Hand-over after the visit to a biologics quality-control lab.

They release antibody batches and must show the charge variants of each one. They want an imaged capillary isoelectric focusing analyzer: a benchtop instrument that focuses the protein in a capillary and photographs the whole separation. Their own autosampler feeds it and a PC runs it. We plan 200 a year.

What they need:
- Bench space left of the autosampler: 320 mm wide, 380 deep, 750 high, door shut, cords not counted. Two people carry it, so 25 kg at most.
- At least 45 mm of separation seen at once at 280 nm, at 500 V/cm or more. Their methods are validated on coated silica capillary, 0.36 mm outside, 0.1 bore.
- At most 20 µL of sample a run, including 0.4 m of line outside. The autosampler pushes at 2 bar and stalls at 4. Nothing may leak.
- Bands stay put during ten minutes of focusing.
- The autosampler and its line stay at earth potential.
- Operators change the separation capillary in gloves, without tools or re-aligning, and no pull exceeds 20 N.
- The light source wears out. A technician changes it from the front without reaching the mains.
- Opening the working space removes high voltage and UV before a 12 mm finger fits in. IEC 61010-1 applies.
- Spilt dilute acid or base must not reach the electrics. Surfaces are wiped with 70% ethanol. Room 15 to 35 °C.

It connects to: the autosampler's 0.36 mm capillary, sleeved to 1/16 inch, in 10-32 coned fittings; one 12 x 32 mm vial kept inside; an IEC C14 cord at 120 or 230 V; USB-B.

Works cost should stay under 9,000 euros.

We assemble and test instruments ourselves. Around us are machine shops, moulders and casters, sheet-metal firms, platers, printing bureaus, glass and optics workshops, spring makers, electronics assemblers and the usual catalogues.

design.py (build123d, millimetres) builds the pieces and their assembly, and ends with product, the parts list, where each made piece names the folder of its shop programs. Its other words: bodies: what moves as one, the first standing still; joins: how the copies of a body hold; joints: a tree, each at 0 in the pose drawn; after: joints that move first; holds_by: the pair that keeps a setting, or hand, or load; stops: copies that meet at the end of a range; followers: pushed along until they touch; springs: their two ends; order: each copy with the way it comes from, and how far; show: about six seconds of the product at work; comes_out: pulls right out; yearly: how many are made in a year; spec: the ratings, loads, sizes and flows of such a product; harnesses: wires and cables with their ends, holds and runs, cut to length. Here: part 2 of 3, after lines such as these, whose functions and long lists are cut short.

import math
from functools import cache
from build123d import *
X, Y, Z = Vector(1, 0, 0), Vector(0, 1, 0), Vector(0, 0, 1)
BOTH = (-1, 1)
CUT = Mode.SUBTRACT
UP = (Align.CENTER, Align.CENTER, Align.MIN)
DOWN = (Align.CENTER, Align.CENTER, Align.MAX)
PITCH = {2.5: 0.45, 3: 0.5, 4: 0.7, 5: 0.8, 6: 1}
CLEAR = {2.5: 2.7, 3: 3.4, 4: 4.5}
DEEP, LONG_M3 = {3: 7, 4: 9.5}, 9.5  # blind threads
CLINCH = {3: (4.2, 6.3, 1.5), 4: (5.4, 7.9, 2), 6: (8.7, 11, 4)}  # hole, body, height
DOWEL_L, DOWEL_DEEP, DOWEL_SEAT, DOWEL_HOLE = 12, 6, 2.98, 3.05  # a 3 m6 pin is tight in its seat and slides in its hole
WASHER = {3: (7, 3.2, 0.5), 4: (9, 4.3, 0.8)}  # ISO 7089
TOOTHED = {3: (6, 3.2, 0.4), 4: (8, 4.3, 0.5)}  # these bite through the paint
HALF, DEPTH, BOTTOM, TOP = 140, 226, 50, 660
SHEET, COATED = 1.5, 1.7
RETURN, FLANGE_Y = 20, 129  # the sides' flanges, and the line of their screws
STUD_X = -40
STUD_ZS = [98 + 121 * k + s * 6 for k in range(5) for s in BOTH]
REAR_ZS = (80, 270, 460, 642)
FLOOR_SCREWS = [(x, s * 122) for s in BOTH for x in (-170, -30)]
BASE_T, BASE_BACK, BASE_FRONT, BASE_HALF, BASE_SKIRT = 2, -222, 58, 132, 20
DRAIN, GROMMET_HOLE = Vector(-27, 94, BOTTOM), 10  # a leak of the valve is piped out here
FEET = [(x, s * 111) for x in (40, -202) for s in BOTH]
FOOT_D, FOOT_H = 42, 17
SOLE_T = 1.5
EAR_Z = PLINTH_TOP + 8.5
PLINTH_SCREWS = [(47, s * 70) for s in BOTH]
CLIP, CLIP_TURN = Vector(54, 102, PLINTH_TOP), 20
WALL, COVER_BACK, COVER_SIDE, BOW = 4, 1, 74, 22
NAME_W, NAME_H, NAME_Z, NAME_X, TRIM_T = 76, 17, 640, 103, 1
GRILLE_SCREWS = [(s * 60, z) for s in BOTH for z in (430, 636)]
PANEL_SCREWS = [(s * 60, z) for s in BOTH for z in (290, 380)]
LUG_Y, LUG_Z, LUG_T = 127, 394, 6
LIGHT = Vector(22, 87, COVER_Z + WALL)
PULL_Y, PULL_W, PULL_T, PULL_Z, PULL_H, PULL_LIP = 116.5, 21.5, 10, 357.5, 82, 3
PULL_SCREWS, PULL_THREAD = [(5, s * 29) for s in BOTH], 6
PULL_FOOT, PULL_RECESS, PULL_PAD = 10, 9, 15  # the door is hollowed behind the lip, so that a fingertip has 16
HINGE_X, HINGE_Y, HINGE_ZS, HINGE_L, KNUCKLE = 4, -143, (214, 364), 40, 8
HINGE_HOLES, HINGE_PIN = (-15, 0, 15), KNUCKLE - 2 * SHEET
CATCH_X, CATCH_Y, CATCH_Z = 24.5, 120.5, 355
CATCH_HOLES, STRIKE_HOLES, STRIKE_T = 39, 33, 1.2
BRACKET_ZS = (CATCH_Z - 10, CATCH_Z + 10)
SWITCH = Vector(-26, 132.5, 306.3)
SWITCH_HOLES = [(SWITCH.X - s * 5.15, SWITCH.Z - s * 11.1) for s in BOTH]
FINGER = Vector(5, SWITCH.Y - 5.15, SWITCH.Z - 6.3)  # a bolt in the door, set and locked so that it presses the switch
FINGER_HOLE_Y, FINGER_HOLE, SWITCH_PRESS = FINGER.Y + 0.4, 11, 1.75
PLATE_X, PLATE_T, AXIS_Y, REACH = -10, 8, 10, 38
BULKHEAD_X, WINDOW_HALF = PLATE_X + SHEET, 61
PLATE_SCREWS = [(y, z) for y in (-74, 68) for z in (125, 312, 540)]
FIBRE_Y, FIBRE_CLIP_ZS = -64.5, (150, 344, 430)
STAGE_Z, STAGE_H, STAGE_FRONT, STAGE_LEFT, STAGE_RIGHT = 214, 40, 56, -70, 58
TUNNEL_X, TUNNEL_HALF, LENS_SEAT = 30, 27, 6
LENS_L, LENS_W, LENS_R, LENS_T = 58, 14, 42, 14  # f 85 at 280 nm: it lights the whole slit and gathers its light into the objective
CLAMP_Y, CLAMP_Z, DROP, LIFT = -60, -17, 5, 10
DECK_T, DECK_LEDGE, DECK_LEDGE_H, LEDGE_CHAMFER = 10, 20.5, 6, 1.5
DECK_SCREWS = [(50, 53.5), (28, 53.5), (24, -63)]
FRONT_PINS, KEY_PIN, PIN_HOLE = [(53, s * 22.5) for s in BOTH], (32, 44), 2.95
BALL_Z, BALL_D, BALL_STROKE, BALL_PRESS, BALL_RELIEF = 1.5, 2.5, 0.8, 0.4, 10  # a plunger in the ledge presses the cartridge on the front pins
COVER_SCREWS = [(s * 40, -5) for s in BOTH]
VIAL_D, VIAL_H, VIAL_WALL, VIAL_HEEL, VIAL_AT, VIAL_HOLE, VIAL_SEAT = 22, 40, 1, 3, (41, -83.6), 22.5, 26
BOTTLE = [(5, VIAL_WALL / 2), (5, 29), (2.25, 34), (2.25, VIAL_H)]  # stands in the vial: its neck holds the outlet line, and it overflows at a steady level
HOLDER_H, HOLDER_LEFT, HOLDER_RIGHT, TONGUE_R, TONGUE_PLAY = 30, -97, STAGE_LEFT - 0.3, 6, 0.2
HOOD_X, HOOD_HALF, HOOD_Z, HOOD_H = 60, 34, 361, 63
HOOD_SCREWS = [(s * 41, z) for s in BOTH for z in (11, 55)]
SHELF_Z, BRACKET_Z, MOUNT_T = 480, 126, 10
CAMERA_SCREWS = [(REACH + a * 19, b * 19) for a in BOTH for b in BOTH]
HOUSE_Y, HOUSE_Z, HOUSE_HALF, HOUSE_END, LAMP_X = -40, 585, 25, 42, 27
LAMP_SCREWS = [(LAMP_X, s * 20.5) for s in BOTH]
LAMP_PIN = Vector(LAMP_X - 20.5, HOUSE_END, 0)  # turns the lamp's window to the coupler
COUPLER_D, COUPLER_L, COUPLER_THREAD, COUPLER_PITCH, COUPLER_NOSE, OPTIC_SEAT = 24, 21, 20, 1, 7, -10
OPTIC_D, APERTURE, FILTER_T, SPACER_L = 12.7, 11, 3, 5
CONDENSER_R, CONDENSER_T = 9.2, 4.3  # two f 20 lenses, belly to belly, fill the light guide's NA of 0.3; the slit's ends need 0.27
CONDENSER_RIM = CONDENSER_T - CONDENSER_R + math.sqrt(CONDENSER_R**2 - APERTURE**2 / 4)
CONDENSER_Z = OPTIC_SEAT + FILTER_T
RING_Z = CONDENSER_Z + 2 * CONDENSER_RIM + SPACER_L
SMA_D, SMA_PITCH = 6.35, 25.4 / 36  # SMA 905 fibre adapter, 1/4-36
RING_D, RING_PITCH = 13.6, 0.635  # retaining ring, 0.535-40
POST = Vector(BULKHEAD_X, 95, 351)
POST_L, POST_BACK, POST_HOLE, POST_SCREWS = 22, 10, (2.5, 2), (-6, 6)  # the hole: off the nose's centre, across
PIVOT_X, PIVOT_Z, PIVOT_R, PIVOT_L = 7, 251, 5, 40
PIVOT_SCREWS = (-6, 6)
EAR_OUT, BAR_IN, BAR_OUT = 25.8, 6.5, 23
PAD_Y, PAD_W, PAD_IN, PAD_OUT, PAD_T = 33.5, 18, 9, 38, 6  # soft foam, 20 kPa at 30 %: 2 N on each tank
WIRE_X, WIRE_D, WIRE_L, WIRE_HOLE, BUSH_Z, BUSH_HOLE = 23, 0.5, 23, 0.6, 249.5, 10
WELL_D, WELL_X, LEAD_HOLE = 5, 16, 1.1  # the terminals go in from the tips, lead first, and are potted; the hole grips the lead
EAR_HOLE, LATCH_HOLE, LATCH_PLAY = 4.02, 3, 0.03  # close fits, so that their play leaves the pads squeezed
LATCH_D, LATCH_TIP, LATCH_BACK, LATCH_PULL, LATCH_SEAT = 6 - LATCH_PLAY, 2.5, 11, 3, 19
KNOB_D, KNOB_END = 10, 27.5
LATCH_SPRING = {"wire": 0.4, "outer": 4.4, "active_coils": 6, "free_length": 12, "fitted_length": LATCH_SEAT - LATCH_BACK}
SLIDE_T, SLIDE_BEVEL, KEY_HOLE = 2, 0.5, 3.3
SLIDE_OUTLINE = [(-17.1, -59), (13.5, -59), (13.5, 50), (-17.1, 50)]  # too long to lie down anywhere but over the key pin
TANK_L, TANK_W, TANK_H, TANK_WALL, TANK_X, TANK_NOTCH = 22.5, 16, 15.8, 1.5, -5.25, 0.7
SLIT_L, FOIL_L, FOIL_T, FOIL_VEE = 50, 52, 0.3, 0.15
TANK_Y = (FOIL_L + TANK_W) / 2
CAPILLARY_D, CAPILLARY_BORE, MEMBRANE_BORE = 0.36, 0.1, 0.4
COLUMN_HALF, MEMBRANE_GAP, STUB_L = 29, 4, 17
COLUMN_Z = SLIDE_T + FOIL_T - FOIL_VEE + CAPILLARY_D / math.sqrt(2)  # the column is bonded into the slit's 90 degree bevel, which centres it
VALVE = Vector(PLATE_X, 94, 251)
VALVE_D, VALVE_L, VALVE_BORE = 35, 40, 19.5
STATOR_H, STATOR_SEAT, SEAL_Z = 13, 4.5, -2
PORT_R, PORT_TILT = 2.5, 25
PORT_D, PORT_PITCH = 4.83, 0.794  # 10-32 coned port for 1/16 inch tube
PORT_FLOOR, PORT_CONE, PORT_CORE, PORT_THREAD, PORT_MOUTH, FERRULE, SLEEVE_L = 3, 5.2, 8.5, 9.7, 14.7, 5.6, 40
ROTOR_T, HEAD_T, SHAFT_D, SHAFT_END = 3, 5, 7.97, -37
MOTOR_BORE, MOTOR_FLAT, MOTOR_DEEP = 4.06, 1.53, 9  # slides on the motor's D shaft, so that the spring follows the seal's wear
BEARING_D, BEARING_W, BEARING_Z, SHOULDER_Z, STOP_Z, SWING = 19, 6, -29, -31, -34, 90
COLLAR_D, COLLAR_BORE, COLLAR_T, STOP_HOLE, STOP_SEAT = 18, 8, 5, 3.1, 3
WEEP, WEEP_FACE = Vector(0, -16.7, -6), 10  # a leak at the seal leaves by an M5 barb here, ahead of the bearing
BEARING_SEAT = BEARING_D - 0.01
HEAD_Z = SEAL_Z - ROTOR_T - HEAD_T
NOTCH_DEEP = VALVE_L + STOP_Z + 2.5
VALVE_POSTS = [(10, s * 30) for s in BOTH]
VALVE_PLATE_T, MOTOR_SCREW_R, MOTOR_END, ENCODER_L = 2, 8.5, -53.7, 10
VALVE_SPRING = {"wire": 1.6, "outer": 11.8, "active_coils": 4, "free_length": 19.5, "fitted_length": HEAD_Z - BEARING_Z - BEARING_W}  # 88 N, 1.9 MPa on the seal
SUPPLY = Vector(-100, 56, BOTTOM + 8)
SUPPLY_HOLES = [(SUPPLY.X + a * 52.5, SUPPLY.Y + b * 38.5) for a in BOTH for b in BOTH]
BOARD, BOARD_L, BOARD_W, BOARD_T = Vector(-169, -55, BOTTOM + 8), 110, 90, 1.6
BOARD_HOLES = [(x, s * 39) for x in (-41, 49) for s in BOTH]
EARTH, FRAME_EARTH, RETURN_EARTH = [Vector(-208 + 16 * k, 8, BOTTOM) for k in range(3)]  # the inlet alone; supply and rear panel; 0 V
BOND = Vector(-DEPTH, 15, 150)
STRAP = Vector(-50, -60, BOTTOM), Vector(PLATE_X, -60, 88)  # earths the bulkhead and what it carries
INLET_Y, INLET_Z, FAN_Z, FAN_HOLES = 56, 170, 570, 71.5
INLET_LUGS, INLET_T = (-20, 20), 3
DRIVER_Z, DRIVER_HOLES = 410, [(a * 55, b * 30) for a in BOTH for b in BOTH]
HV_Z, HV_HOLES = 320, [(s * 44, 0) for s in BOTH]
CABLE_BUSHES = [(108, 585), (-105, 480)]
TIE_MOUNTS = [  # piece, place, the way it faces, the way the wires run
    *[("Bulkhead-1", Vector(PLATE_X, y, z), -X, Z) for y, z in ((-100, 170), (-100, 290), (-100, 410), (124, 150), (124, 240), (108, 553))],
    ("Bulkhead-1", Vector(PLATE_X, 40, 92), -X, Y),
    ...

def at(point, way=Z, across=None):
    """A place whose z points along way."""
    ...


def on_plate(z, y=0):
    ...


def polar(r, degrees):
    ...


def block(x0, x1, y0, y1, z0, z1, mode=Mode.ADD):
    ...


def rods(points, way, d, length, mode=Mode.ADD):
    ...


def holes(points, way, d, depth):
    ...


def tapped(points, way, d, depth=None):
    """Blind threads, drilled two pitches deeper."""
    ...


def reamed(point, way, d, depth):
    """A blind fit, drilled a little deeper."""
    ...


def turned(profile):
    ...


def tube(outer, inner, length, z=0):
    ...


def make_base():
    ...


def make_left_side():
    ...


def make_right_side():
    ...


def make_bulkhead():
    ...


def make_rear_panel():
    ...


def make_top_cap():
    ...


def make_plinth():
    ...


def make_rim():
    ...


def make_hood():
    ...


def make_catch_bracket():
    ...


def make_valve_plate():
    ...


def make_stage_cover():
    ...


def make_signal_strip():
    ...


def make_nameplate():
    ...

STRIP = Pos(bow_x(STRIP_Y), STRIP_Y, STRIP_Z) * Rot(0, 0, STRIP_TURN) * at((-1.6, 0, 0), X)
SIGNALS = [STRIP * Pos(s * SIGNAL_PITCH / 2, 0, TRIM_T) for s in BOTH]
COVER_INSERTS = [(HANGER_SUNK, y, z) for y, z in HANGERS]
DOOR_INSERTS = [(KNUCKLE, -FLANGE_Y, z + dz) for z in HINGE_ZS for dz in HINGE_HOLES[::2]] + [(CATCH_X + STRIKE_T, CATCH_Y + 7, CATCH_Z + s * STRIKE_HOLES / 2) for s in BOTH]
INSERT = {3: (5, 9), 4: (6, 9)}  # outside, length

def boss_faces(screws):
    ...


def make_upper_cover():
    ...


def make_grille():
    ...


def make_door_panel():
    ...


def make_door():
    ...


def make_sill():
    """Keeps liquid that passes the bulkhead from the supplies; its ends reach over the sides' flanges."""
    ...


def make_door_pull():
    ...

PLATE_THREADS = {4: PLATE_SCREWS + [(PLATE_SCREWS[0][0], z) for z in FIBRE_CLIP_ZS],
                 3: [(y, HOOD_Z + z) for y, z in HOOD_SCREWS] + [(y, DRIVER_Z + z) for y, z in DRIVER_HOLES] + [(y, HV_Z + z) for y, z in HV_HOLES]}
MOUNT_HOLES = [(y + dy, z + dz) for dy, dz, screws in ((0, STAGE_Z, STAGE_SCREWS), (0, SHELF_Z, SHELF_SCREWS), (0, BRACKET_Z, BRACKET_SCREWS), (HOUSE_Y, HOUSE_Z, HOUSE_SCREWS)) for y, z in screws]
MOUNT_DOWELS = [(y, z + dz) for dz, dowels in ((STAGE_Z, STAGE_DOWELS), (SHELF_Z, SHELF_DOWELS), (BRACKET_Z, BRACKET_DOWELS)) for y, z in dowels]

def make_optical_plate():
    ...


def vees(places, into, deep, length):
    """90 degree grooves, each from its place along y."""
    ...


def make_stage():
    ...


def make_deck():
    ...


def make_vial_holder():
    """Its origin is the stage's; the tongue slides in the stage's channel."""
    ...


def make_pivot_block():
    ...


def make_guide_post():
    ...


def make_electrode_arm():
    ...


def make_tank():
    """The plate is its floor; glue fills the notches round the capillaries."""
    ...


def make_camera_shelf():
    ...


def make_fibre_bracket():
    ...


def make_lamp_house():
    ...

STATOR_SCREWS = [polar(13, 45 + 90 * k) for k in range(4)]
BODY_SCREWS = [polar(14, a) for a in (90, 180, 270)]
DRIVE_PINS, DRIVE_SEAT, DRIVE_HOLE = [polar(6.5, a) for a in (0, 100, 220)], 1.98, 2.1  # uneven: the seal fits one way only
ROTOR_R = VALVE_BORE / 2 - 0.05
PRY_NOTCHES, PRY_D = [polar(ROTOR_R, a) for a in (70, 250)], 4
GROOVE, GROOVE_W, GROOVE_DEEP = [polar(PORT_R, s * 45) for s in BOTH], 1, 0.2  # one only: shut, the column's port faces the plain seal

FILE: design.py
COUPLER_OUTSIDE = [(COUPLER_D / 2, -COUPLER_L), (COUPLER_D / 2, 0), (9.3, 0), (9.3, 2), (COUPLER_THREAD / 2, 2), (COUPLER_THREAD / 2, COUPLER_NOSE - 0.7), (9.3, COUPLER_NOSE)]
COUPLER_INSIDE = [(RING_D / 2, COUPLER_NOSE), (RING_D / 2, 2), (6.475, 2), (6.475, OPTIC_SEAT), (APERTURE / 2, OPTIC_SEAT), (APERTURE / 2, 5 - COUPLER_L), (SMA_D / 2, 5 - COUPLER_L), (SMA_D / 2, -COUPLER_L)]
BODY_INSIDE = [(VALVE_BORE / 2, 0), (VALVE_BORE / 2, BEARING_Z + BEARING_W + 1), (BEARING_SEAT / 2, BEARING_Z + BEARING_W), (BEARING_SEAT / 2, BEARING_Z), (8, BEARING_Z), (8, SHOULDER_Z), (11, SHOULDER_Z), (11, -VALVE_L)]
SHAFT_OUTSIDE = [(SHAFT_D / 2 - 0.4, SHAFT_END), (SHAFT_D / 2, SHAFT_END + 0.4), (SHAFT_D / 2, HEAD_Z), (9, HEAD_Z), (9, HEAD_Z + HEAD_T)]
PORT_SLOPE = math.tan(math.radians(PORT_TILT))
STATOR_OUTSIDE = [(4, SEAL_Z), (4, SEAL_Z + 0.5), (VALVE_BORE / 2 - 0.02, SEAL_Z + 0.5), (VALVE_BORE / 2 - 0.02, 0), (VALVE_D / 2, 0), (VALVE_D / 2, STATOR_H - (VALVE_D / 2 - 5.1) * PORT_SLOPE), (5.1, STATOR_H)]
PORTS = [Rot(0, 0, 90 * k) * Pos(PORT_R, 0, SEAL_Z) * Rot(0, PORT_TILT, 0) for k in range(4)]  # right, top, left, bottom
PORT = [(0, -1), (0.25, -1), (0.25, PORT_FLOOR), (0.825, PORT_FLOOR), (0.825, PORT_CONE), (2.025, PORT_CORE), (2.025, PORT_THREAD), (PORT_D / 2, PORT_THREAD), (PORT_D / 2, PORT_MOUTH + 1), (0, PORT_MOUTH + 1)]
LATCH_OUTSIDE = [(1.2, PIVOT_R - LATCH_TIP), ((LATCH_HOLE - LATCH_PLAY) / 2, PIVOT_R - LATCH_TIP + 0.3), ((LATCH_HOLE - LATCH_PLAY) / 2, PIVOT_R), (LATCH_D / 2, PIVOT_R), (LATCH_D / 2, LATCH_BACK)]
KNOB_OUTSIDE = [(2.5, BAR_OUT - 1), (2.5, KNOB_END - 2.5), (KNOB_D / 2, KNOB_END - 2.5), (KNOB_D / 2, KNOB_END - 0.4), (KNOB_D / 2 - 0.4, KNOB_END)]
TERMINAL_D, TERMINAL_END, TERMINAL_THREAD, ANVIL_X = WELL_D - 0.06, 30, 6, WIRE_X - WIRE_D / 2
SOLDER_CUP = (0.8, 3)  # across, deep
STEM_D, STEM_L, STEM_SEAT = 2.98, 20, 3.7  # reamed for a 3 m6 pin


def solid_of(outside):
    return turned([(0, outside[0][1]), *outside, (0, outside[-1][1])])


def make_coupler():
    return turned(COUPLER_OUTSIDE + COUPLER_INSIDE)


def stop_notch():
    """Its flanks stop the shaft's M3 set screw."""
    with BuildSketch(Plane.XY.offset(-VALVE_L)) as notch:
        with Locations((-1.5 / math.sin(math.radians(SWING / 2)), 0)):
            Polygon((0, 0), polar(30, -SWING / 2), polar(30, SWING / 2), align=None)
        fillet(notch.vertices(), 3.5)
    return notch.sketch


def make_valve_body():
    with BuildPart() as body:
        add(turned([(VALVE_D / 2, -VALVE_L), (VALVE_D / 2, 0), *BODY_INSIDE]))
        extrude(stop_notch(), amount=NOTCH_DEEP, mode=CUT)
        holes([WEEP], -Y, WEEP_FACE, 2)
        holes([WEEP], Y, 5, -WEEP.Y)
        tapped([(x, y, 0) for x, y in STATOR_SCREWS], -Z, 3, LONG_M3)
        tapped([(x, y, -VALVE_L) for x, y in BODY_SCREWS], Z, 3)
    return body.part


def make_valve_shaft():
    with BuildPart() as shaft:
        add(solid_of(SHAFT_OUTSIDE))
        with BuildSketch(Plane.XY.offset(SHAFT_END)):
            Circle(MOTOR_BORE / 2)
            split(bisect_by=Plane.YZ.offset(MOTOR_FLAT), keep=Keep.BOTTOM)
        extrude(amount=MOTOR_DEEP, mode=CUT)
        holes([(STOP_SEAT, 0, STOP_Z)], X, STOP_HOLE, SHAFT_D)
        holes([(x, y, HEAD_Z) for x, y in DRIVE_PINS], Z, DRIVE_SEAT, HEAD_T)  # reamed for 2 m6 pins
    return shaft.part


def make_stop_collar():
    """Its set screw stands in a seat of the shaft."""
    with BuildPart() as collar:
        add(tube(COLLAR_D, COLLAR_BORE, COLLAR_T, STOP_Z - COLLAR_T / 2))
        holes([(0, 0, STOP_Z)], X, 3, COLLAR_D)
    return collar.part


def make_rotor_seal():
    with BuildPart() as rotor:
        Cylinder(ROTOR_R, ROTOR_T, align=DOWN)
        with BuildSketch():
            SlotCenterPoint((GROOVE[0][0], 0), GROOVE[0], GROOVE_W)
        extrude(amount=-GROOVE_DEEP, mode=CUT)
        holes([(x, y, 0) for x, y in DRIVE_PINS], -Z, DRIVE_HOLE, ROTOR_T)
        holes([(x, y, 0) for x, y in PRY_NOTCHES], -Z, PRY_D, ROTOR_T)
    return rotor.part


def make_stator():
    with BuildPart() as stator:
        add(solid_of(STATOR_OUTSIDE))
        with Locations(*PORTS):
            add(turned(PORT), mode=CUT)
        with Locations(*[(x, y, STATOR_H) for x, y in STATOR_SCREWS]):
            CounterBoreHole(CLEAR[3] / 2, 3, STATOR_H - STATOR_SEAT)
    return stator.part


def make_latch_pin():
    with BuildPart() as pin:
        add(solid_of(LATCH_OUTSIDE))
        reamed((0, 0, LATCH_BACK), -Z, STEM_D, STEM_SEAT)
    return pin.part


def make_latch_knob():
    return turned([(STEM_D / 2, KNOB_OUTSIDE[0][1]), *KNOB_OUTSIDE, (STEM_D / 2, KNOB_END)])


def make_terminal():
    """The lead is soldered into its back on the bench; a set screw, reached from the arm's tip, clamps the platinum wire."""
    with BuildPart() as terminal:
        rods([(0, 0, WELL_X)], Z, TERMINAL_D, TERMINAL_END - WELL_X)
        holes([(0, 0, WELL_X)], Z, *SOLDER_CUP)
        holes([(0, 0, TERMINAL_END)], -Z, 3, TERMINAL_THREAD)
        holes([(0, 0, TERMINAL_END)], -Z, 3 - PITCH[3], TERMINAL_END - ANVIL_X)
        holes([(0, 0, WIRE_X)], -Y, WIRE_HOLE, WELL_D)
    return terminal.part


# Springs, pads, glass and board

def coil(spring):
    return tube(spring["outer"], spring["outer"] - 2 * spring["wire"], spring["fitted_length"])


def make_valve_spring():
    return coil(VALVE_SPRING)


def make_latch_spring():
    return coil(LATCH_SPRING)


def make_pad():
    with BuildPart() as pad:
        with BuildSketch():
            RectangleRounded(PAD_OUT - PAD_IN, PAD_W, 1)
            with Locations((WIRE_X - (PAD_IN + PAD_OUT) / 2, 0)):
                Circle(WIRE_HOLE / 2, mode=CUT)
        extrude(amount=-PAD_T)
    return pad.part


def make_vial():
    with BuildPart() as vial:
        Cylinder(VIAL_D / 2, VIAL_H, align=UP)
        fillet(vial.edges().group_by(Axis.Z)[0], VIAL_HEEL)
        offset(amount=-VIAL_WALL, openings=vial.faces().sort_by(Axis.Z)[-1])
        add(turned(BOTTLE + [(r - VIAL_WALL, z) for r, z in BOTTLE[::-1]]))
    return vial.part


def make_cartridge_plate():
    with BuildPart() as plate:
        with BuildSketch() as plan:
            Polygon(*SLIDE_OUTLINE, align=None)
            fillet(plan.vertices(), 1)
            with Locations((KEY_PIN[0] - REACH, KEY_PIN[1])):
                Circle(KEY_HOLE / 2, mode=CUT)
        extrude(amount=SLIDE_T)
        add(vees([(*SLIDE_OUTLINE[0], 0)], Z, SLIDE_BEVEL, SLIDE_OUTLINE[-1][1] - SLIDE_OUTLINE[0][1]), mode=CUT)  # leads past the ball
    return plate.part


def make_board():
    with BuildPart() as board:
        with BuildSketch():
            Rectangle(BOARD_L, BOARD_W)
            with Locations(*BOARD_HOLES):
                Circle(1.6, mode=CUT)
        extrude(amount=BOARD_T)
    return board.part


# Standard parts

def hexagon(across, z0, z1, mode=Mode.ADD):
    with BuildSketch(Plane.XY.offset(z0), mode=Mode.PRIVATE) as plan:
        RegularPolygon(across / 2, 6, major_radius=False)
    extrude(plan.sketch, amount=z1 - z0, mode=mode)


@cache
def screw(standard, d, length):
    """ISO 4762 cap, ISO 7380 button, ISO 10642 countersunk, ISO 4026 set or pan-head tapping screw."""
    r, key = d / 2, {2.5: 2, 2.9: 2, 3: 2.5 if standard == "ISO4762" else 2, 4: 3 if standard == "ISO4762" else 2.5}[d]
    cap = {2.5: 2.25, 3: 2.75, 4: 3.5}.get(d, 0)
    head = {"ISO4762": [(r, 0), (cap, 0), (cap, 0.9 * d), (0.9 * cap, d)], "ISO7380": [(r, 0), (0.95 * d, 0), (0.95 * d, 0.08 * d), (0.75 * d, 0.35 * d), (0.4 * d, 0.55 * d)],
            "ISO10642": [(r, -0.62 * d), (1.12 * d, 0)], "ISO4026": [(r, 0)], "TAPPING": [(r, 0), (2.75, 0), (2.75, 1.4), (1.8, 2.4)]}[standard]
    with BuildPart() as part:
        add(solid_of([(0.77 * r, -length), (r, 0.12 * d - length), *head]))
        hexagon(1.5 if standard == "ISO4026" else key, head[-1][1] - 0.4 * d, head[-1][1], CUT)
    return part.part


@cache
def nut(d, height=None, across=None):
    with BuildPart() as part:
        hexagon(across or {3: 5.5, 4: 7}[d], 0, height or 0.8 * d)
        Hole(d / 2)
    return part.part


@cache
def lock_nut(d):
    with BuildPart() as part:
        add(nut(d))
        add(tube({3: 5, 4: 6.3}[d], d, d + 1))
    return part.part


@cache
def clinch_nut(d):
    hole, body, height = CLINCH[d]
    return turned([(d / 2, -0.9), (hole / 2, -0.9), (hole / 2, 0), (body / 2, 0), (body / 2, height), (d / 2, height)])


@cache
def pin(d, length, lead=0.1):
    return solid_of([(d / 2 - lead * d, 0), (d / 2, lead * d), (d / 2, length - lead * d), (d / 2 - lead * d, length)])


def locating_pin(length):
    with BuildPart() as part:
        Cylinder(1.5, length, align=UP)
        chamfer(part.edges().group_by(Axis.Z)[0], 0.3)
        fillet(part.edges().group_by(Axis.Z)[-1], 1.3)
    return part.part


@cache
def stud(d, length):
    return solid_of([(d / 2, 0), (d / 2, length - 0.5), (d / 2 - 0.45, length)])


@cache
def insert(d):
    outside, length = INSERT[d]
    return turned([(d / 2, 0), (outside / 2, 0), (outside / 2, length), (0, length), (0, length - 0.8), (d / 2, length - 0.8)])


def make_shoulder_screw():
    with BuildPart() as part:
        add(solid_of([(1.2, -7), (1.5, -6.7), (1.5, -1.5), (1.1, -1.5), (1.1, 0), (2, 0), (2, 6), (3.5, 6), (3.5, 8.7), (3.2, 9)]))
        hexagon(2, 7.5, 9, CUT)
    return part.part


def make_electrode_screw():
    with BuildPart() as part:
        add(solid_of([(1, 0), (1, 1.5), (1.5, 2), (1.5, 6)]))
        hexagon(1.5, 4, 6, CUT)
    return part.part


def make_finger():
    with BuildPart() as bolt:
        add(solid_of([(1.55, -25), (2, -24.5), (2, 0)]))
        hexagon(7, 0, 2.8)
    return bolt.part


def make_ball_plunger():
    with BuildPart() as body:
        add(solid_of([(1.7, -9), (2, -8.7), (2, -0.3), (1.7, 0)]))
        holes([(0, 0, 0)], -Z, BALL_D + 0.1, 5.5)
        block(-2, 2, -0.3, 0.3, -9, -8.3, CUT)
    return body.part


def make_clamp_screw():
    with BuildPart() as part:
        add(solid_of([(1.5, -12), (2, -11.5), (2, 0), (3.5, 0), (3.5, 2.3), (3.2, 2.6)]))
        block(-4, 4, -0.6, 0.6, 1.4, 2.6, CUT)
    return part.part


def make_foot_pad():
    return solid_of([(FOOT_D / 2, SOLE_T), (FOOT_D / 2, FOOT_H - 1), (FOOT_D / 2 - 1, FOOT_H)])


def make_foot_sole():
    return solid_of([(FOOT_D / 2 - 2, 0), (FOOT_D / 2 - 0.5, SOLE_T)])


def make_foot_spindle():
    return solid_of([(12, FOOT_H), (12, FOOT_H + 3), (16.5, FOOT_H + 3), (16.5, FOOT_H + 10), (3, FOOT_H + 10), (3, BOTTOM + 6)])


def hinge_leaf(s, knuckles, hole_zs):
    """About the pin: the fixed leaf lies at -x, the door's at +x."""
    r = KNUCKLE / 2
    with BuildPart() as leaf:
        with BuildSketch(Plane.YZ.offset(s * r)):
            with Locations((11.75, 0)):
                RectangleRounded(14.5, HINGE_L, 1.5)
            with Locations(*[(-FLANGE_Y - HINGE_Y, z) for z in hole_zs]):
                Circle(CLEAR[3] / 2, mode=CUT)
        extrude(amount=-s * SHEET)
        for z0, z1 in knuckles:
            add(tube(KNUCKLE, HINGE_PIN + 0.06 * (s > 0), z1 - z0, z0))
            block(s * r, s * (r - SHEET + 0.03), 0, 7, z0, z1)
    return leaf.part


def make_hinge_pin():
    return solid_of([(2, -HINGE_L / 2), (HINGE_PIN / 2, 0.5 - HINGE_L / 2), (HINGE_PIN / 2, HINGE_L / 2), (3, HINGE_L / 2), (3, HINGE_L / 2 + 0.6)])


def make_catch():
    with BuildPart() as catch:
        with BuildSketch(Plane.XZ.offset(-0.8)):
            Polygon((-25, 0), (25, 0), (25, 3), (13.5, 3), (13.5, 14), (-13.5, 14), (-13.5, 3), (-25, 3), align=None)
        extrude(amount=-14.2)
        with BuildSketch():
            with Locations(*[(s * CATCH_HOLES / 2, 7.9) for s in BOTH]):
                SlotOverall(6, 3.5, rotation=90)
        extrude(amount=3, mode=CUT)
        block(-11.5, 11.5, 0, 1, 2, 12)
    return catch.part


def make_strike():
    with BuildPart() as strike:
        with BuildSketch():
            RectangleRounded(40, 12, 2)
        extrude(amount=-STRIKE_T)
        with GridLocations(STRIKE_HOLES, 0, 2, 1):
            Hole(CLEAR[3] / 2)
    return strike.part


def make_switch():
    with BuildPart() as body:
        Box(27.8, 15.9, 10.3, align=UP)
        holes([(s * 11.1, -s * 5.15, 0) for s in BOTH], Z, 3.1, 10.3)
        holes([(6.3, 7.95, 5.15)], -Y, 3.4, 6)
        block(-9.25, -8.75, -15.95, -7.95, 2.75, 7.55)
        for y in (4.5, -1.5):
            block(13.9, 21.9, y - 0.25, y + 0.25, 2.75, 7.55)
    return body.part


def make_switch_plunger():
    with BuildPart() as plunger:
        rods([(6.3, 10.75, 5.15)], -Y, 3.2, 6)
        fillet(plunger.edges().group_by(Axis.Y)[-1], 1)
    return plunger.part


def make_gearbox():
    with BuildPart() as gearbox:
        add(solid_of([(11, -21.7), (11, 0), (6, 0), (6, 2)]))
        holes([(0, 0, 2)], -Z, 4.2, 6)
        holes([(*polar(MOTOR_SCREW_R, 45 + 90 * k), 0) for k in range(4)], -Z, 2.5, 4)
    return gearbox.part


def make_motor():
    return solid_of([(10.5, MOTOR_END - ENCODER_L), (10.5, MOTOR_END), (11, MOTOR_END), (11, -21.7)])


def make_standoff():
    with BuildPart() as standoff:
        with BuildSketch():
            RegularPolygon(3.5, 6, major_radius=False, rotation=30)
        extrude(amount=VALVE_L)
        holes([(0, 0, 0), (0, 0, VALVE_L - 10)], Z, 4, 10)
    return standoff.part


def make_motor_shaft():
    with BuildPart() as shaft:
        rods([(0, 0, -4)], Z, 4, 16)
        block(1.5, 2, -2, 2, 4, 12, CUT)
    return shaft.part


@cache
def fitting(bore):
    """One-piece finger-tight 10-32 fitting, along its port from the port's origin."""
    with BuildPart() as part:
        add(solid_of([(0.97, FERRULE), (1.95, FERRULE + 2.7), (1.95, 10.7), (PORT_D / 2, 10.7), (PORT_D / 2, 19.5), (4.5, 23), (4.5, 32.4), (3.9, 33)]))
        with Locations((0, 0, 23)), PolarLocations(4.7, 20):
            Cylinder(0.45, 10, align=UP, mode=CUT)
        if bore:
            holes([(0, 0, 0)], Z, bore, 33)
        else:
            rods([(0, 0, PORT_FLOOR)], Z, 1.6, FERRULE - PORT_FLOOR)
    return part.part


def make_barb():
    with BuildPart() as barb:
        add(solid_of([(2, -4.5), (2.5, -4), (2.5, 0), (2, 0), (2, 8), (2.4, 8), (1.9, 12)]))
        hexagon(8, 0, 4)
        Hole(1.25)
    return barb.part


def make_grommet():
    r = GROMMET_HOLE / 2
    return turned([(3, 2), (r + 1.5, 2), (r + 1.5, 0), (r, 0), (r, -BASE_T), (r + 1.5, -BASE_T), (r, -BASE_T - 2), (3, -BASE_T - 2)])


def make_union():
    with BuildPart() as union:
        rods([(0, 0, -4)], Z, 8, PORT_MOUTH + 4)
        add(turned(PORT), mode=CUT)
        holes([(0, 0, -4)], Z, 0.8, 3)
    return union.part


def make_clip_stud():
    """It earths the union's clip: it is clamped to the plinth over a toothed washer."""
    with BuildPart() as post:
        add(solid_of([(1.5, -8), (2, -7.5), (2, 0), (7, 0), (7, 1.5), (2.5, 2), (2.5, 10.2)]))
        holes([(0, -5, 14)], Y, 8.6, 10)  # saddle for the strip
    return post.part


def make_tube_clip():
    with BuildPart() as clip:
        with Locations(at((0, -3.5, 14), Y)):
            add(tube(8.6, 8, 7))
        block(-3.5, 3.5, -4, 4, 14, 20, CUT)
    return clip.part


def make_fibre_clip():
    with BuildPart() as clip:
        with Locations(at((0, -5, 2.7), Y)):
            add(tube(5.4, 3, 10))
        block(1.5, 14.5, -5, 5, 0, 2.4)
        holes([(9.5, 0, 0)], Z, 4.4, 3)
    return clip.part


def capillary(start, way, length):
    return at((0, start, COLUMN_Z), way) * tube(CAPILLARY_D, CAPILLARY_BORE, length)


def make_slit():
    with BuildPart() as slit:
        Box(LENS_W, FOIL_L, FOIL_T, align=UP)
        Box(CAPILLARY_BORE, SLIT_L, 1, mode=CUT)
        add(vees([(0, -FOIL_L / 2, FOIL_T)], -Z, FOIL_VEE, FOIL_L), mode=CUT)
    return slit.part


def make_stage_lens():
    with BuildPart() as lens:
        Box(LENS_W, LENS_L, LENS_T, align=UP)
        with Locations(at((0, 0, LENS_T - LENS_R), X, -Z)):
            Sphere(LENS_R, mode=Mode.INTERSECT)
    return lens.part


def make_camera():
    with BuildPart() as camera:
        Box(48, 48, 36, align=UP)
        holes([(0, 0, 0)], Z, 25.4, 6)  # C-mount
        holes([(x - REACH, y, 0) for x, y in CAMERA_SCREWS], Z, 3, 6)
    return camera.part


def make_objective():
    return solid_of([(11, -93), (11.5, -95), (16, -95), (16, 0), (12.7, 0), (12.7, 4)])


def make_lamp():
    with BuildPart() as lamp:
        add(solid_of([(9, -56), (15, -50), (15, -3), (15.95, -3), (15.95, 0), (24.5, 0), (24.5, 3), (11, 3), (11, 14)]))
        holes([(z, 0, 0) for x, z in LAMP_SCREWS], Z, CLEAR[3], 3)
        holes([(0, LAMP_PIN.X - LAMP_X, 0)], Z, 3.2, 3)
    return lamp.part


def make_fibre_adapter():
    with BuildPart() as adapter:
        add(tube(SMA_D, 3.2, 12, -8))
        hexagon(8, -1.6, 0)
        Hole(1.6)
    return adapter.part


def make_condenser():
    with BuildPart() as lens:
        Cylinder(OPTIC_D / 2, CONDENSER_R, align=UP)
        with Locations(at((0, 0, CONDENSER_T - CONDENSER_R), X, -Z)):
            Sphere(CONDENSER_R, mode=Mode.INTERSECT)
    return lens.part


def module(length, width, height, screws):
    """A potted or cased unit on a flange."""
    with BuildPart() as unit:
        Box(length, width, height, align=UP)
        Box(2 * screws[-1][0] + 10, width, 2, align=UP)
        holes([(x, y, 0) for x, y in screws], Z, CLEAR[3], 2)
    return unit.part


SUPPLY_PINS = [(56, -40.75 + 9.5 * k, 19.5) for k in range(7)]  # L, N, PE, -, -, +, +


def make_supply():
    with BuildPart() as supply:
        block(-64.5, 47.5, -48.5, 48.5, 0, 30)
        block(47.5, 64.5, -48.5, 48.5, 0, 1.5)
        block(47.5, 62.5, -46.25, 21.75, 0, 17)
        rods(SUPPLY_PINS, -Z, 6.6, 2.5)
        holes([(x - SUPPLY.X, y - SUPPLY.Y, 0) for x, y in SUPPLY_HOLES], Z, 3, 2.6)
    return supply.part


def make_inlet():
    with BuildPart() as inlet:
        Box(31, 51.5, INLET_T, align=UP)
        Box(27.1, 47.1, 24, align=DOWN)
        fillet(inlet.edges().filter_by(Axis.Z), 2)
        with BuildSketch():
            SlotCenterPoint((0, 0), (INLET_LUGS[1], 0), 10)
        extrude(amount=INLET_T)
        holes([(x, 0, 0) for x in INLET_LUGS], Z, CLEAR[3], INLET_T)
        with BuildSketch(Plane.XY.offset(INLET_T)):
            with Locations((0, -13.5)):
                Polygon((-12.3, -8.3), (12.3, -8.3), (12.3, 3.3), (7.3, 8.3), (-7.3, 8.3), (-12.3, 3.3), align=None)
        extrude(amount=-16.5, mode=CUT)
        with Locations((-7, -15.5, -14), (7, -15.5, -14), (0, -11.5, -14)):
            Box(2, 4, 15.5, align=UP)
        with Locations((-7, 14, -24), (7, 14, -24), (0, -11.5, -24)):
            Box(0.8, 4.8, 8, align=DOWN)
        block(-9, 9, 8, 20, 3, 6)  # rocker
        block(-12, 12, -3.5, 4, 3, 4)  # fuse drawer
    return inlet.part


def make_fan_frame():
    with BuildPart() as frame:
        with BuildSketch(Plane.XY, Plane.XY.offset(21)):
            RectangleRounded(80, 80, 3.5)
            Circle(38.2, mode=CUT)
            with GridLocations(FAN_HOLES, FAN_HOLES, 2, 2):
                Circle(2.15, mode=CUT)
        extrude(amount=4)
        add(tube(79.6, 76.4, 25))
        add(solid_of([(17.5, 0), (17.5, 3), (2, 3), (2, 15)]))
        with PolarLocations(28, 4):
            Box(22, 4, 3, align=UP)
    return frame.part


def make_fan_rotor():
    with BuildPart() as rotor:
        with PolarLocations(26.5, 7), Locations(Location((0, 0, 14), (45, 0, 0))):
            Box(20, 20, 1)
        rods([(0, 0, 3.4)], Z, 35, 21)
        holes([(0, 0, 3.4)], Z, 4.06, 11.7)
    return rotor.part


def make_signal_lamp():
    return solid_of([(4, -18), (4, 0), (5, 0), (5, 1), (4.5, 1.5), (2.5, 1.5), (2.5, 2), (1.5, 2.5)])


def make_chamber_light():
    with BuildPart() as light:
        Box(18, 56, 3, align=UP)
        Box(8, 40, 3, align=DOWN)
    return light.part


def make_tie_mount():
    with BuildPart() as mount:
        Box(19, 19, 1.5, align=UP)
        Box(7, 9, 4.5, align=UP)
        block(-4, 4, -2.2, 2.2, 1.5, 3.2, CUT)
    return mount.part


def snap_bush(hole, bore, panel):
    r = hole / 2
    with BuildPart() as bush:
        add(turned([(bore / 2, 1.2), (r + 2.5, 1.2), (r + 2.5, 0), (r, 0), (r, -panel), (r + 0.5, -panel), (r - 0.5, -panel - 3), (bore / 2, -panel - 3)]))
        with PolarLocations(0, 2, angular_range=180):
            Box(2 * hole, 1.5, 2 * hole, align=DOWN, mode=CUT)
    return bush.part


# Places

STAGE, DECK = on_plate(STAGE_Z), on_plate(STAGE_Z + DECK_T)
CARTRIDGE = DECK * Pos(REACH, 0, 0)
BALL = DECK * at((DECK_LEDGE, 0, BALL_Z), X)
ARM = on_plate(PIVOT_Z) * Pos(PIVOT_X, 0, 0)
LATCH = ARM * at((0, 0, 0), X)
HOUSE = on_plate(HOUSE_Z, HOUSE_Y)
COUPLER = HOUSE * Pos(LAMP_X, 0, -HOUSE_HALF)
SHELF, BRACKET = on_plate(SHELF_Z), on_plate(BRACKET_Z)
BODY = at(VALVE, X)
ROTOR = BODY * Rot(0, 0, -SWING / 2)
MOTOR = Pos(0, 0, -VALVE_L - VALVE_PLATE_T)
UNION_CLIP = Pos(CLIP) * Rot(0, 0, CLIP_TURN)
UNION = UNION_CLIP * at((0, 4, 14), -Y)
CATCH = at((CATCH_X, CATCH_Y, CATCH_Z), Y, -Z)
SWITCH_BODY = at(SWITCH, -Y, -Z)
FAN = at((-DEPTH, 0, FAN_Z), X)
EARTHS = at(EARTH), at(BOND, X), at(STRAP[0]), at(STRAP[1], -X), at(FRAME_EARTH), at(RETURN_EARTH)
VIAL = STAGE * Pos(*VIAL_AT, HOLDER_H - STAGE_H - VIAL_SEAT)
BARB = BODY * at(WEEP, -Y)
PLATE_BACK = PLATE_X - PLATE_T
LEAD_Y = COLUMN_HALF + MEMBRANE_GAP
FRONT_M3 = [(-FLANGE_Y, z + dz) for z in HINGE_ZS for dz in HINGE_HOLES] + [(-FLANGE_Y, EAR_Z), (FLANGE_Y, EAR_Z)] + [(FLANGE_Y, z) for z in BRACKET_ZS]

SCREWS = {  # name: standard, size, length, places
    "Floor screw": ("ISO7380", 4, 8, [at((x, y, BOTTOM + SHEET)) for x, y in FLOOR_SCREWS]),
    "Rear screw": ("ISO7380", 4, 8, [at((-DEPTH - SHEET, s * FLANGE_Y, z), -X) for s in BOTH for z in REAR_ZS[:-1]]),
    "Cap screw": ("ISO7380", 4, 8, [at((-DEPTH - 2 * SHEET, s * FLANGE_Y, REAR_ZS[-1]), -X) for s in BOTH]),
    "Plate screw": ("ISO7380", 4, 8, [on_plate(z) * at((SHEET, y, 0), X) for y, z in PLATE_SCREWS]),
    "Clip screw": ("ISO7380", 4, 10, [on_plate(z) * at((SHEET + 2.4, PLATE_SCREWS[0][0], 0), X) for z in FIBRE_CLIP_ZS]),
    "Mount screw": ("ISO4762", 4, 16, [on_plate(z) * at((-PLATE_T, y, 0), -X) for y, z in MOUNT_HOLES]),
    "Pivot screw": ("ISO4762", 3, 14, [on_plate(PIVOT_Z) * at((-PLATE_T, y, 0), -X) for y in PIVOT_SCREWS]),
    "Hood screw": ("ISO7380", 3, 8, [on_plate(HOOD_Z) * at((SHEET, y, z), X) for y, z in HOOD_SCREWS]),

    "Module screw": ("ISO7380", 3, 8, [on_plate(z) * at((-PLATE_T - 2, y, 0), -X) for y, z in PLATE_THREADS[3][len(HOOD_SCREWS):]]),
    "Deck screw": ("ISO4762", 3, 16, [DECK * Pos(x, y, 0) for x, y in DECK_SCREWS]),
    "Stage cover screw": ("ISO4762", 3, 10, [DECK * at((STAGE_FRONT + SHEET, y, z), X) for y, z in COVER_SCREWS]),
    "Camera screw": ("ISO4762", 3, 16, [SHELF * at((x, y, -MOUNT_T - WASHER[3][2]), -Z) for x, y in CAMERA_SCREWS]),
    "Lamp screw": ("ISO4762", 3, 8, [HOUSE * at((x, HOUSE_END + 3, z), Y) for x, z in LAMP_SCREWS]),
    "Post screw": ("ISO7380", 3, 6, [at((PLATE_X, POST.Y, POST.Z + z), -X) for z in POST_SCREWS]),
    "Stator screw": ("ISO4762", 3, 12, [BODY * Pos(x, y, STATOR_SEAT) for x, y in STATOR_SCREWS]),
    "Body screw": ("ISO4762", 3, 8, [BODY * MOTOR * at((x, y, 0), -Z) for x, y in BODY_SCREWS]),
    "Motor screw": ("ISO4762", 2.5, 5, [BODY * Pos(0, s * MOTOR_SCREW_R, -VALVE_L) for s in BOTH]),
    "Valve screw": ("ISO4762", 4, 8, [BODY * MOTOR * at((x, y, 0), -Z) for x, y in VALVE_POSTS]),
    "Stop screw": ("ISO4026", 3, 12, [ROTOR * at((STOP_SEAT + 12, 0, STOP_Z), X)]),
    "Switch screw": ("ISO4762", 3, 16, [at((x, SWITCH.Y - 10.3, z), -Y) for x, z in SWITCH_HOLES]),
    "Supply screw": ("ISO7380", 3, 12, [at((x, y, BOTTOM - BASE_T), -Z) for x, y in SUPPLY_HOLES]),
    "Board screw": ("ISO7380", 3, 6, [Pos(BOARD + (x, y, BOARD_T)) for x, y in BOARD_HOLES]),
    "Fan screw": ("ISO7380", 4, 12, [FAN * at((a * FAN_HOLES / 2, b * FAN_HOLES / 2, -SHEET), -Z) for a in BOTH for b in BOTH]),
    "Ear screw": ("ISO7380", 3, 6, [at((SHEET, s * FLANGE_Y, EAR_Z), X) for s in BOTH]),
    "Plinth screw": ("ISO7380", 3, 6, [at((x, y, BOTTOM - BASE_T - TOOTHED[3][2]), -Z) for x, y in PLINTH_SCREWS]),
    "Lug screw": ("ISO4762", 4, 12, [at((LUG_T + WASHER[4][2], s * LUG_Y, LUG_Z), X) for s in BOTH]),
    "Inlet screw": ("ISO7380", 3, 10, [at((-DEPTH - SHEET - INLET_T, INLET_Y + y, INLET_Z), -X) for y in INLET_LUGS]),
    "Grille screw": ("TAPPING", 2.9, 13, [at(p, -X) for p in boss_faces(GRILLE_SCREWS)]),
    "Panel screw": ("TAPPING", 2.9, 13, [at(p, -X) for p in boss_faces(PANEL_SCREWS)]),
    "Pull screw": ("ISO7380", 3, 20, [at((COVER_SIDE - PULL_PAD, PULL_Y + y, PULL_Z + z), -X) for y, z in PULL_SCREWS]),
    "Hinge screw": ("ISO4762", 3, 6, [at((SHEET, y, z), X) for y, z in FRONT_M3[:6]]),
    "Leaf screw": ("ISO7380", 3, 6, [at((x - SHEET, y, z), -X) for x, y, z in DOOR_INSERTS[:4]]),
    "Strike screw": ("ISO7380", 3, 6, [at((x - STRIKE_T, y, z), -X) for x, y, z in DOOR_INSERTS[4:]]),
    "Bracket screw": ("ISO7380", 3, 6, [at((SHEET, FLANGE_Y, z), X) for z in BRACKET_ZS]),
    "Catch screw": ("ISO4762", 3, 10, [CATCH * at((s * CATCH_HOLES / 2, 7.9, -SHEET), -Z) for s in BOTH]),
}


def screws(name):
    *size, places = SCREWS[name]
    return [place * screw(*size) for place in places]


if __name__ == "__main__":
    assembly = Compound(children=[
        Location() * make_base(),  # Base-1
        Location() * make_sill(),  # Sill-1
        Location() * make_left_side(),  # Left side-1
        Location() * make_right_side(),  # Right side-1
        Location() * make_bulkhead(),  # Bulkhead-1
        Location() * make_rear_panel(),  # Rear panel-1
        Location() * make_top_cap(),  # Top cap-1
        Location() * make_plinth(),  # Plinth-1
        Location() * make_rim(),  # Rim-1
        Location() * make_upper_cover(),  # Upper cover-1
        Location() * make_grille(),  # Grille-1
        at((NAME_X, 0, NAME_Z), X) * make_nameplate(),  # Nameplate-1
        STRIP * make_signal_strip(),  # Signal strip-1
        Location() * make_door(),  # Door-1
        Location() * make_door_panel(),  # Door panel-1
        Pos(COVER_SIDE, PULL_Y, PULL_Z) * make_door_pull(),  # Door pull-1
        Pos(0, 0, CATCH_Z) * make_catch_bracket(),  # Catch bracket-1
        on_plate(0) * make_optical_plate(),  # Optical plate-1
        on_plate(HOOD_Z) * make_hood(),  # Hood-1
        SHELF * make_camera_shelf(),  # Camera shelf-1
        BRACKET * make_fibre_bracket(),  # Fibre bracket-1
        HOUSE * make_lamp_house(),  # Lamp house-1
        COUPLER * make_coupler(),  # Coupler-1
        STAGE * make_stage(),  # Stage-1
        DECK * make_deck(),  # Deck-1
        DECK * at((STAGE_FRONT, 0, 0), X) * make_stage_cover(),  # Stage cover-1
        STAGE * make_vial_holder(),  # Vial holder-1
        VIAL * make_vial(),  # Waste vial-1
        at(POST + POST_BACK * X, -Y, X) * make_guide_post(),  # Guide post-1
        ARM * make_pivot_block(),  # Pivot block-1
        ARM * make_electrode_arm(),  # Electrode arm-1
        *[ARM * Pos((PAD_IN + PAD_OUT) / 2, s * PAD_Y, -PIVOT_R) * make_pad() for s in BOTH],  # Foam pad
        *[ARM * at((0, s * PAD_Y, 0), X) * make_terminal() for s in BOTH],  # Terminal
        LATCH * make_latch_pin(),  # Latch pin-1
        LATCH * make_latch_knob(),  # Latch knob-1
        LATCH * Pos(0, 0, LATCH_BACK) * make_latch_spring(),  # Latch spring-1
        CARTRIDGE * make_cartridge_plate(),  # Cartridge plate-1
        *[CARTRIDGE * Pos(TANK_X, s * TANK_Y, SLIDE_T) * make_tank() for s in BOTH],  # Tank
        BODY * make_valve_body(),  # Valve body-1
        BODY * make_stator(),  # Stator-1
        ROTOR * Pos(0, 0, SEAL_Z) * make_rotor_seal(),  # Rotor seal-1
        ROTOR * make_valve_shaft(),  # Valve shaft-1
        ROTOR * make_stop_collar(),  # Stop collar-1
        ROTOR * Pos(0, 0, BEARING_Z + BEARING_W) * make_valve_spring(),  # Valve spring-1
        BODY * MOTOR * make_valve_plate(),  # Valve plate-1
        Pos(BOARD) * make_board(),  # Control board-1
        *[Pos(x, y, 0) * make_foot_pad() for x, y in FEET],  # Foot pad
        *[Pos(x, y, 0) * make_foot_sole() for x, y in FEET],  # Foot sole
        *[Pos(x, y, 0) * make_foot_spindle() for x, y in FEET],  # Foot spindle
        *[Pos(HINGE_X, HINGE_Y, z) * hinge_leaf(-1, [(-7, 7)], HINGE_HOLES) for z in HINGE_ZS],  # Fixed leaf
        *[Pos(HINGE_X, HINGE_Y, z) * hinge_leaf(1, [(-20, -7.1), (7, 20)], HINGE_HOLES[::2]) for z in HINGE_ZS],  # Door leaf
        *[Pos(HINGE_X, HINGE_Y, z) * make_hinge_pin() for z in HINGE_ZS],  # Hinge pin
        CATCH * make_catch(),  # Magnetic catch-1
        at((CATCH_X, CATCH_Y + 7, CATCH_Z), -X, Z) * make_strike(),  # Strike-1
        SWITCH_BODY * make_switch(),  # Door switch-1
        SWITCH_BODY * Pos(0, -SWITCH_PRESS, 0) * make_switch_plunger(),  # Switch plunger-1
        BODY * MOTOR * Rot(0, 0, 45) * make_gearbox(),  # Valve gearbox-1
        BODY * MOTOR * make_motor(),  # Valve motor-1
        ROTOR * MOTOR * make_motor_shaft(),  # Motor shaft-1
        BODY * Pos(0, 0, BEARING_Z) * tube(BEARING_D, 12, BEARING_W),  # Bearing outer ring-1
        BODY * Pos(0, 0, BEARING_Z) * tube(11.5, 8, BEARING_W),  # Bearing inner ring-1
        *[ROTOR * Pos(x, y, SEAL_Z - 6.5) * pin(2, 6) for x, y in DRIVE_PINS],  # Drive pin
        *[BODY * Pos(x, y, -VALVE_L) * make_standoff() for x, y in VALVE_POSTS],  # Valve standoff
        *[place * fitting(1.6) for place in (BODY * PORTS[0], BODY * PORTS[3], UNION)],  # Tube nut
        *[BODY * port * fitting(0) for port in PORTS[1:3]],  # Port plug
        BODY * PORTS[0] * tube(1.6, 0.4, SLEEVE_L, PORT_FLOOR),  # Tubing sleeve-1
        UNION * make_union(),  # Inlet union-1
        UNION_CLIP * make_clip_stud(),  # Clip stud-1
        UNION_CLIP * make_tube_clip(),  # Union clip-1
        BARB * make_barb(),  # Drain barb-1
        Pos(DRAIN) * make_grommet(),  # Drain grommet-1
        CARTRIDGE * capillary(-COLUMN_HALF, Y, 2 * COLUMN_HALF),  # Column capillary-1
        CARTRIDGE * capillary(LEAD_Y, Y, STUB_L),  # Inlet capillary-1
        CARTRIDGE * capillary(-LEAD_Y, -Y, STUB_L),  # Outlet capillary-1
        *[CARTRIDGE * at((0, s * (COLUMN_HALF - 0.8), COLUMN_Z), s * Y) * tube(0.6, MEMBRANE_BORE, MEMBRANE_GAP + 1.6) for s in BOTH],  # Membrane
        CARTRIDGE * Pos(0, 0, SLIDE_T) * make_slit(),  # Slit-1
        *[ARM * at((WIRE_X, s * PAD_Y, 1), -Z) * pin(WIRE_D, WIRE_L) for s in BOTH],  # Electrode
        *[ARM * at((ANVIL_X + WIRE_D, s * PAD_Y, 0), X) * make_electrode_screw() for s in BOTH],  # Electrode screw
        *[ARM * at((0, s * PIVOT_L / 2, 0), s * Y) * make_shoulder_screw() for s in BOTH],  # Shoulder screw
        *[at(p, -X) * make_shoulder_screw() for p in COVER_INSERTS],  # Hanger screw
        *[on_plate(z) * at((DOWEL_DEEP, y, 0), -X) * pin(3, DOWEL_L) for y, z in MOUNT_DOWELS],  # Mount dowel
        HOUSE * at(LAMP_PIN - DOWEL_DEEP * Y, Y) * pin(3, DOWEL_L),  # Lamp pin-1
        LATCH * Pos(0, 0, KNOB_END - STEM_L) * pin(3, STEM_L),  # Latch stem-1
        *[on_plate(BUSH_Z) * at((0, s * PAD_Y, 0), X) * snap_bush(BUSH_HOLE, 7, PLATE_T) for s in BOTH],  # Lead bush
        *[DECK * Pos(x, y, -DECK_T) * locating_pin(16) for x, y in FRONT_PINS],  # Front pin
        DECK * Pos(*KEY_PIN, -DECK_T) * locating_pin(20),  # Key pin-1
        BALL * make_ball_plunger(),  # Ball plunger-1
        BALL * Pos(0, 0, BALL_STROKE - BALL_PRESS - BALL_D / 2) * Sphere(BALL_D / 2),  # Plunger ball-1
        STAGE * at((STAGE_FRONT, CLAMP_Y, CLAMP_Z), X, Z) * make_clamp_screw(),  # Clamp screw-1
        STAGE * Pos(REACH, 0, -LENS_SEAT) * make_stage_lens(),  # Stage lens-1
        SHELF * Pos(REACH, 0, 0) * make_camera(),  # Camera-1
        SHELF * Pos(REACH, 0, 0) * make_objective(),  # Objective-1
        HOUSE * at((LAMP_X, HOUSE_END, 0), Y, Z) * make_lamp(),  # UV lamp-1
        COUPLER * Pos(0, 0, OPTIC_SEAT) * Cylinder(OPTIC_D / 2, FILTER_T, align=UP),  # Filter-1
        *[COUPLER * place * make_condenser() for place in (at(CONDENSER_Z * Z), at(RING_Z * Z, -Z))],  # Condenser lens
        COUPLER * tube(OPTIC_D, APERTURE, SPACER_L, CONDENSER_Z + CONDENSER_RIM),  # Lens spacer-1
        COUPLER * Pos(0, 0, RING_Z) * tube(RING_D, APERTURE, 2),  # Retaining ring-1
        BRACKET * Pos(REACH, 0, 0) * Cylinder(OPTIC_D / 2, 1, align=UP),  # Fibre window-1
        *[place * make_fibre_adapter() for place in (COUPLER * Pos(0, 0, -COUPLER_L), BRACKET * Pos(REACH, 0, -MOUNT_T))],  # Fibre adapter
        *[on_plate(z) * at((SHEET, FIBRE_Y, 0), X, -Y) * make_fibre_clip() for z in FIBRE_CLIP_ZS],  # Fibre clip
        at((PLATE_BACK, AXIS_Y, DRIVER_Z), -X) * module(98, 80, 36, DRIVER_HOLES),  # Lamp driver-1
        at((PLATE_BACK, AXIS_Y, HV_Z), -X) * module(76, 38, 20, HV_HOLES),  # HV module-1
        at(SUPPLY, Z, -X) * make_supply(),  # Power supply-1
        at((-DEPTH - SHEET, INLET_Y, INLET_Z), -X, -Y) * make_inlet(),  # Mains inlet-1
        FAN * make_fan_frame(),  # Fan-1
        FAN * make_fan_rotor(),  # Fan rotor-1
        *[place * make_signal_lamp() for place in SIGNALS],  # Signal lamp
        *[place * Pos(0, 0, -WALL - 3) * nut(8, 2, 10) for place in SIGNALS],  # Signal lamp nut
        Pos(LIGHT) * make_chamber_light(),  # Chamber light-1
        *[at((BULKHEAD_X, y, z), X) * snap_bush(20, 17, COATED) for y, z in CABLE_BUSHES],  # Cable bush
        *[at(p, face, face.cross(along)) * make_tie_mount() for _, p, face, along in TIE_MOUNTS],  # Tie mount
        *[at(p, X) * insert(3) for p in COVER_INSERTS],  # Cover insert
        *[at(p, X) * insert(3) for p in DOOR_INSERTS],  # Door insert
        at(FINGER, X) * insert(4),  # Finger insert-1
        at(FINGER, -X) * nut(4),  # Finger nut-1
        at((SWITCH.X + 10.75 - SWITCH_PRESS + 2.8, FINGER.Y, FINGER.Z), -X, Z) * make_finger(),  # Switch finger-1
        *[at((STUD_X, s * HALF, z), -s * Y) * stud(4, 10) for s in BOTH for z in STUD_ZS],  # Side stud
        *[at((STUD_X, s * (HALF - 2 * SHEET), z), -s * Y) * nut(4) for s in BOTH for z in STUD_ZS],  # Stud nut
        *[BODY * at((x, y, SHEET), -Z) * stud(4, 10) for x, y in VALVE_POSTS],  # Valve stud
        *[place * Pos(0, 0, -t) * stud(4, 15) for place, t in zip(EARTHS, (BASE_T, SHEET, BASE_T, SHEET, BASE_T, BASE_T))],  # Earth stud
        *[place * Pos(0, 0, z) * nut(4) for place in EARTHS for z in (0, 4.7)],  # Earth nut
        *[place * tube(8, 4.3, 0.5, 4.2) for place in EARTHS],  # Toothed washer
        *[at((x, y, BOTTOM - BASE_T), -Z) * clinch_nut(6) for x, y in FEET],  # Foot nut
        *[at((x, y, BOTTOM - BASE_T), -Z) * clinch_nut(4) for x, y in FLOOR_SCREWS],  # Floor nut
        *[at((SHEET - DEPTH, s * FLANGE_Y, z), X) * clinch_nut(4) for s in BOTH for z in REAR_ZS],  # Rear nut
        *[at((-SHEET, s * LUG_Y, LUG_Z), -X) * clinch_nut(4) for s in BOTH],  # Lug nut
        *[at((-SHEET, y, z), -X) * clinch_nut(3) for y, z in FRONT_M3],  # Front nut
        *[at((x, y, BOTTOM + SHEET)) * clinch_nut(3) for x, y in PLINTH_SCREWS],  # Plinth nut
        *[Pos(BOARD.X + x, BOARD.Y + y, BOTTOM - BASE_T) * tube(4.2, 3, 10) for x, y in BOARD_HOLES],  # Board standoff
        *[at((x, HALF - SHEET, z), -Y) * tube(4.2, 3, 6) for x, z in SWITCH_HOLES],  # Switch standoff
        *[FAN * Pos(a * FAN_HOLES / 2, b * FAN_HOLES / 2, 4) * lock_nut(4) for a in BOTH for b in BOTH],  # Fan nut
        *[CATCH * Pos(s * CATCH_HOLES / 2, 7.9, 3) * lock_nut(3) for s in BOTH],  # Catch nut
        *[at((-DEPTH, INLET_Y + y, INLET_Z), X) * lock_nut(3) for y in INLET_LUGS],  # Inlet nut
        *[Pos(x, y, BOTTOM) * tube(6, 3.2, SUPPLY.Z - BOTTOM) for x, y in SUPPLY_HOLES],  # Supply spacer
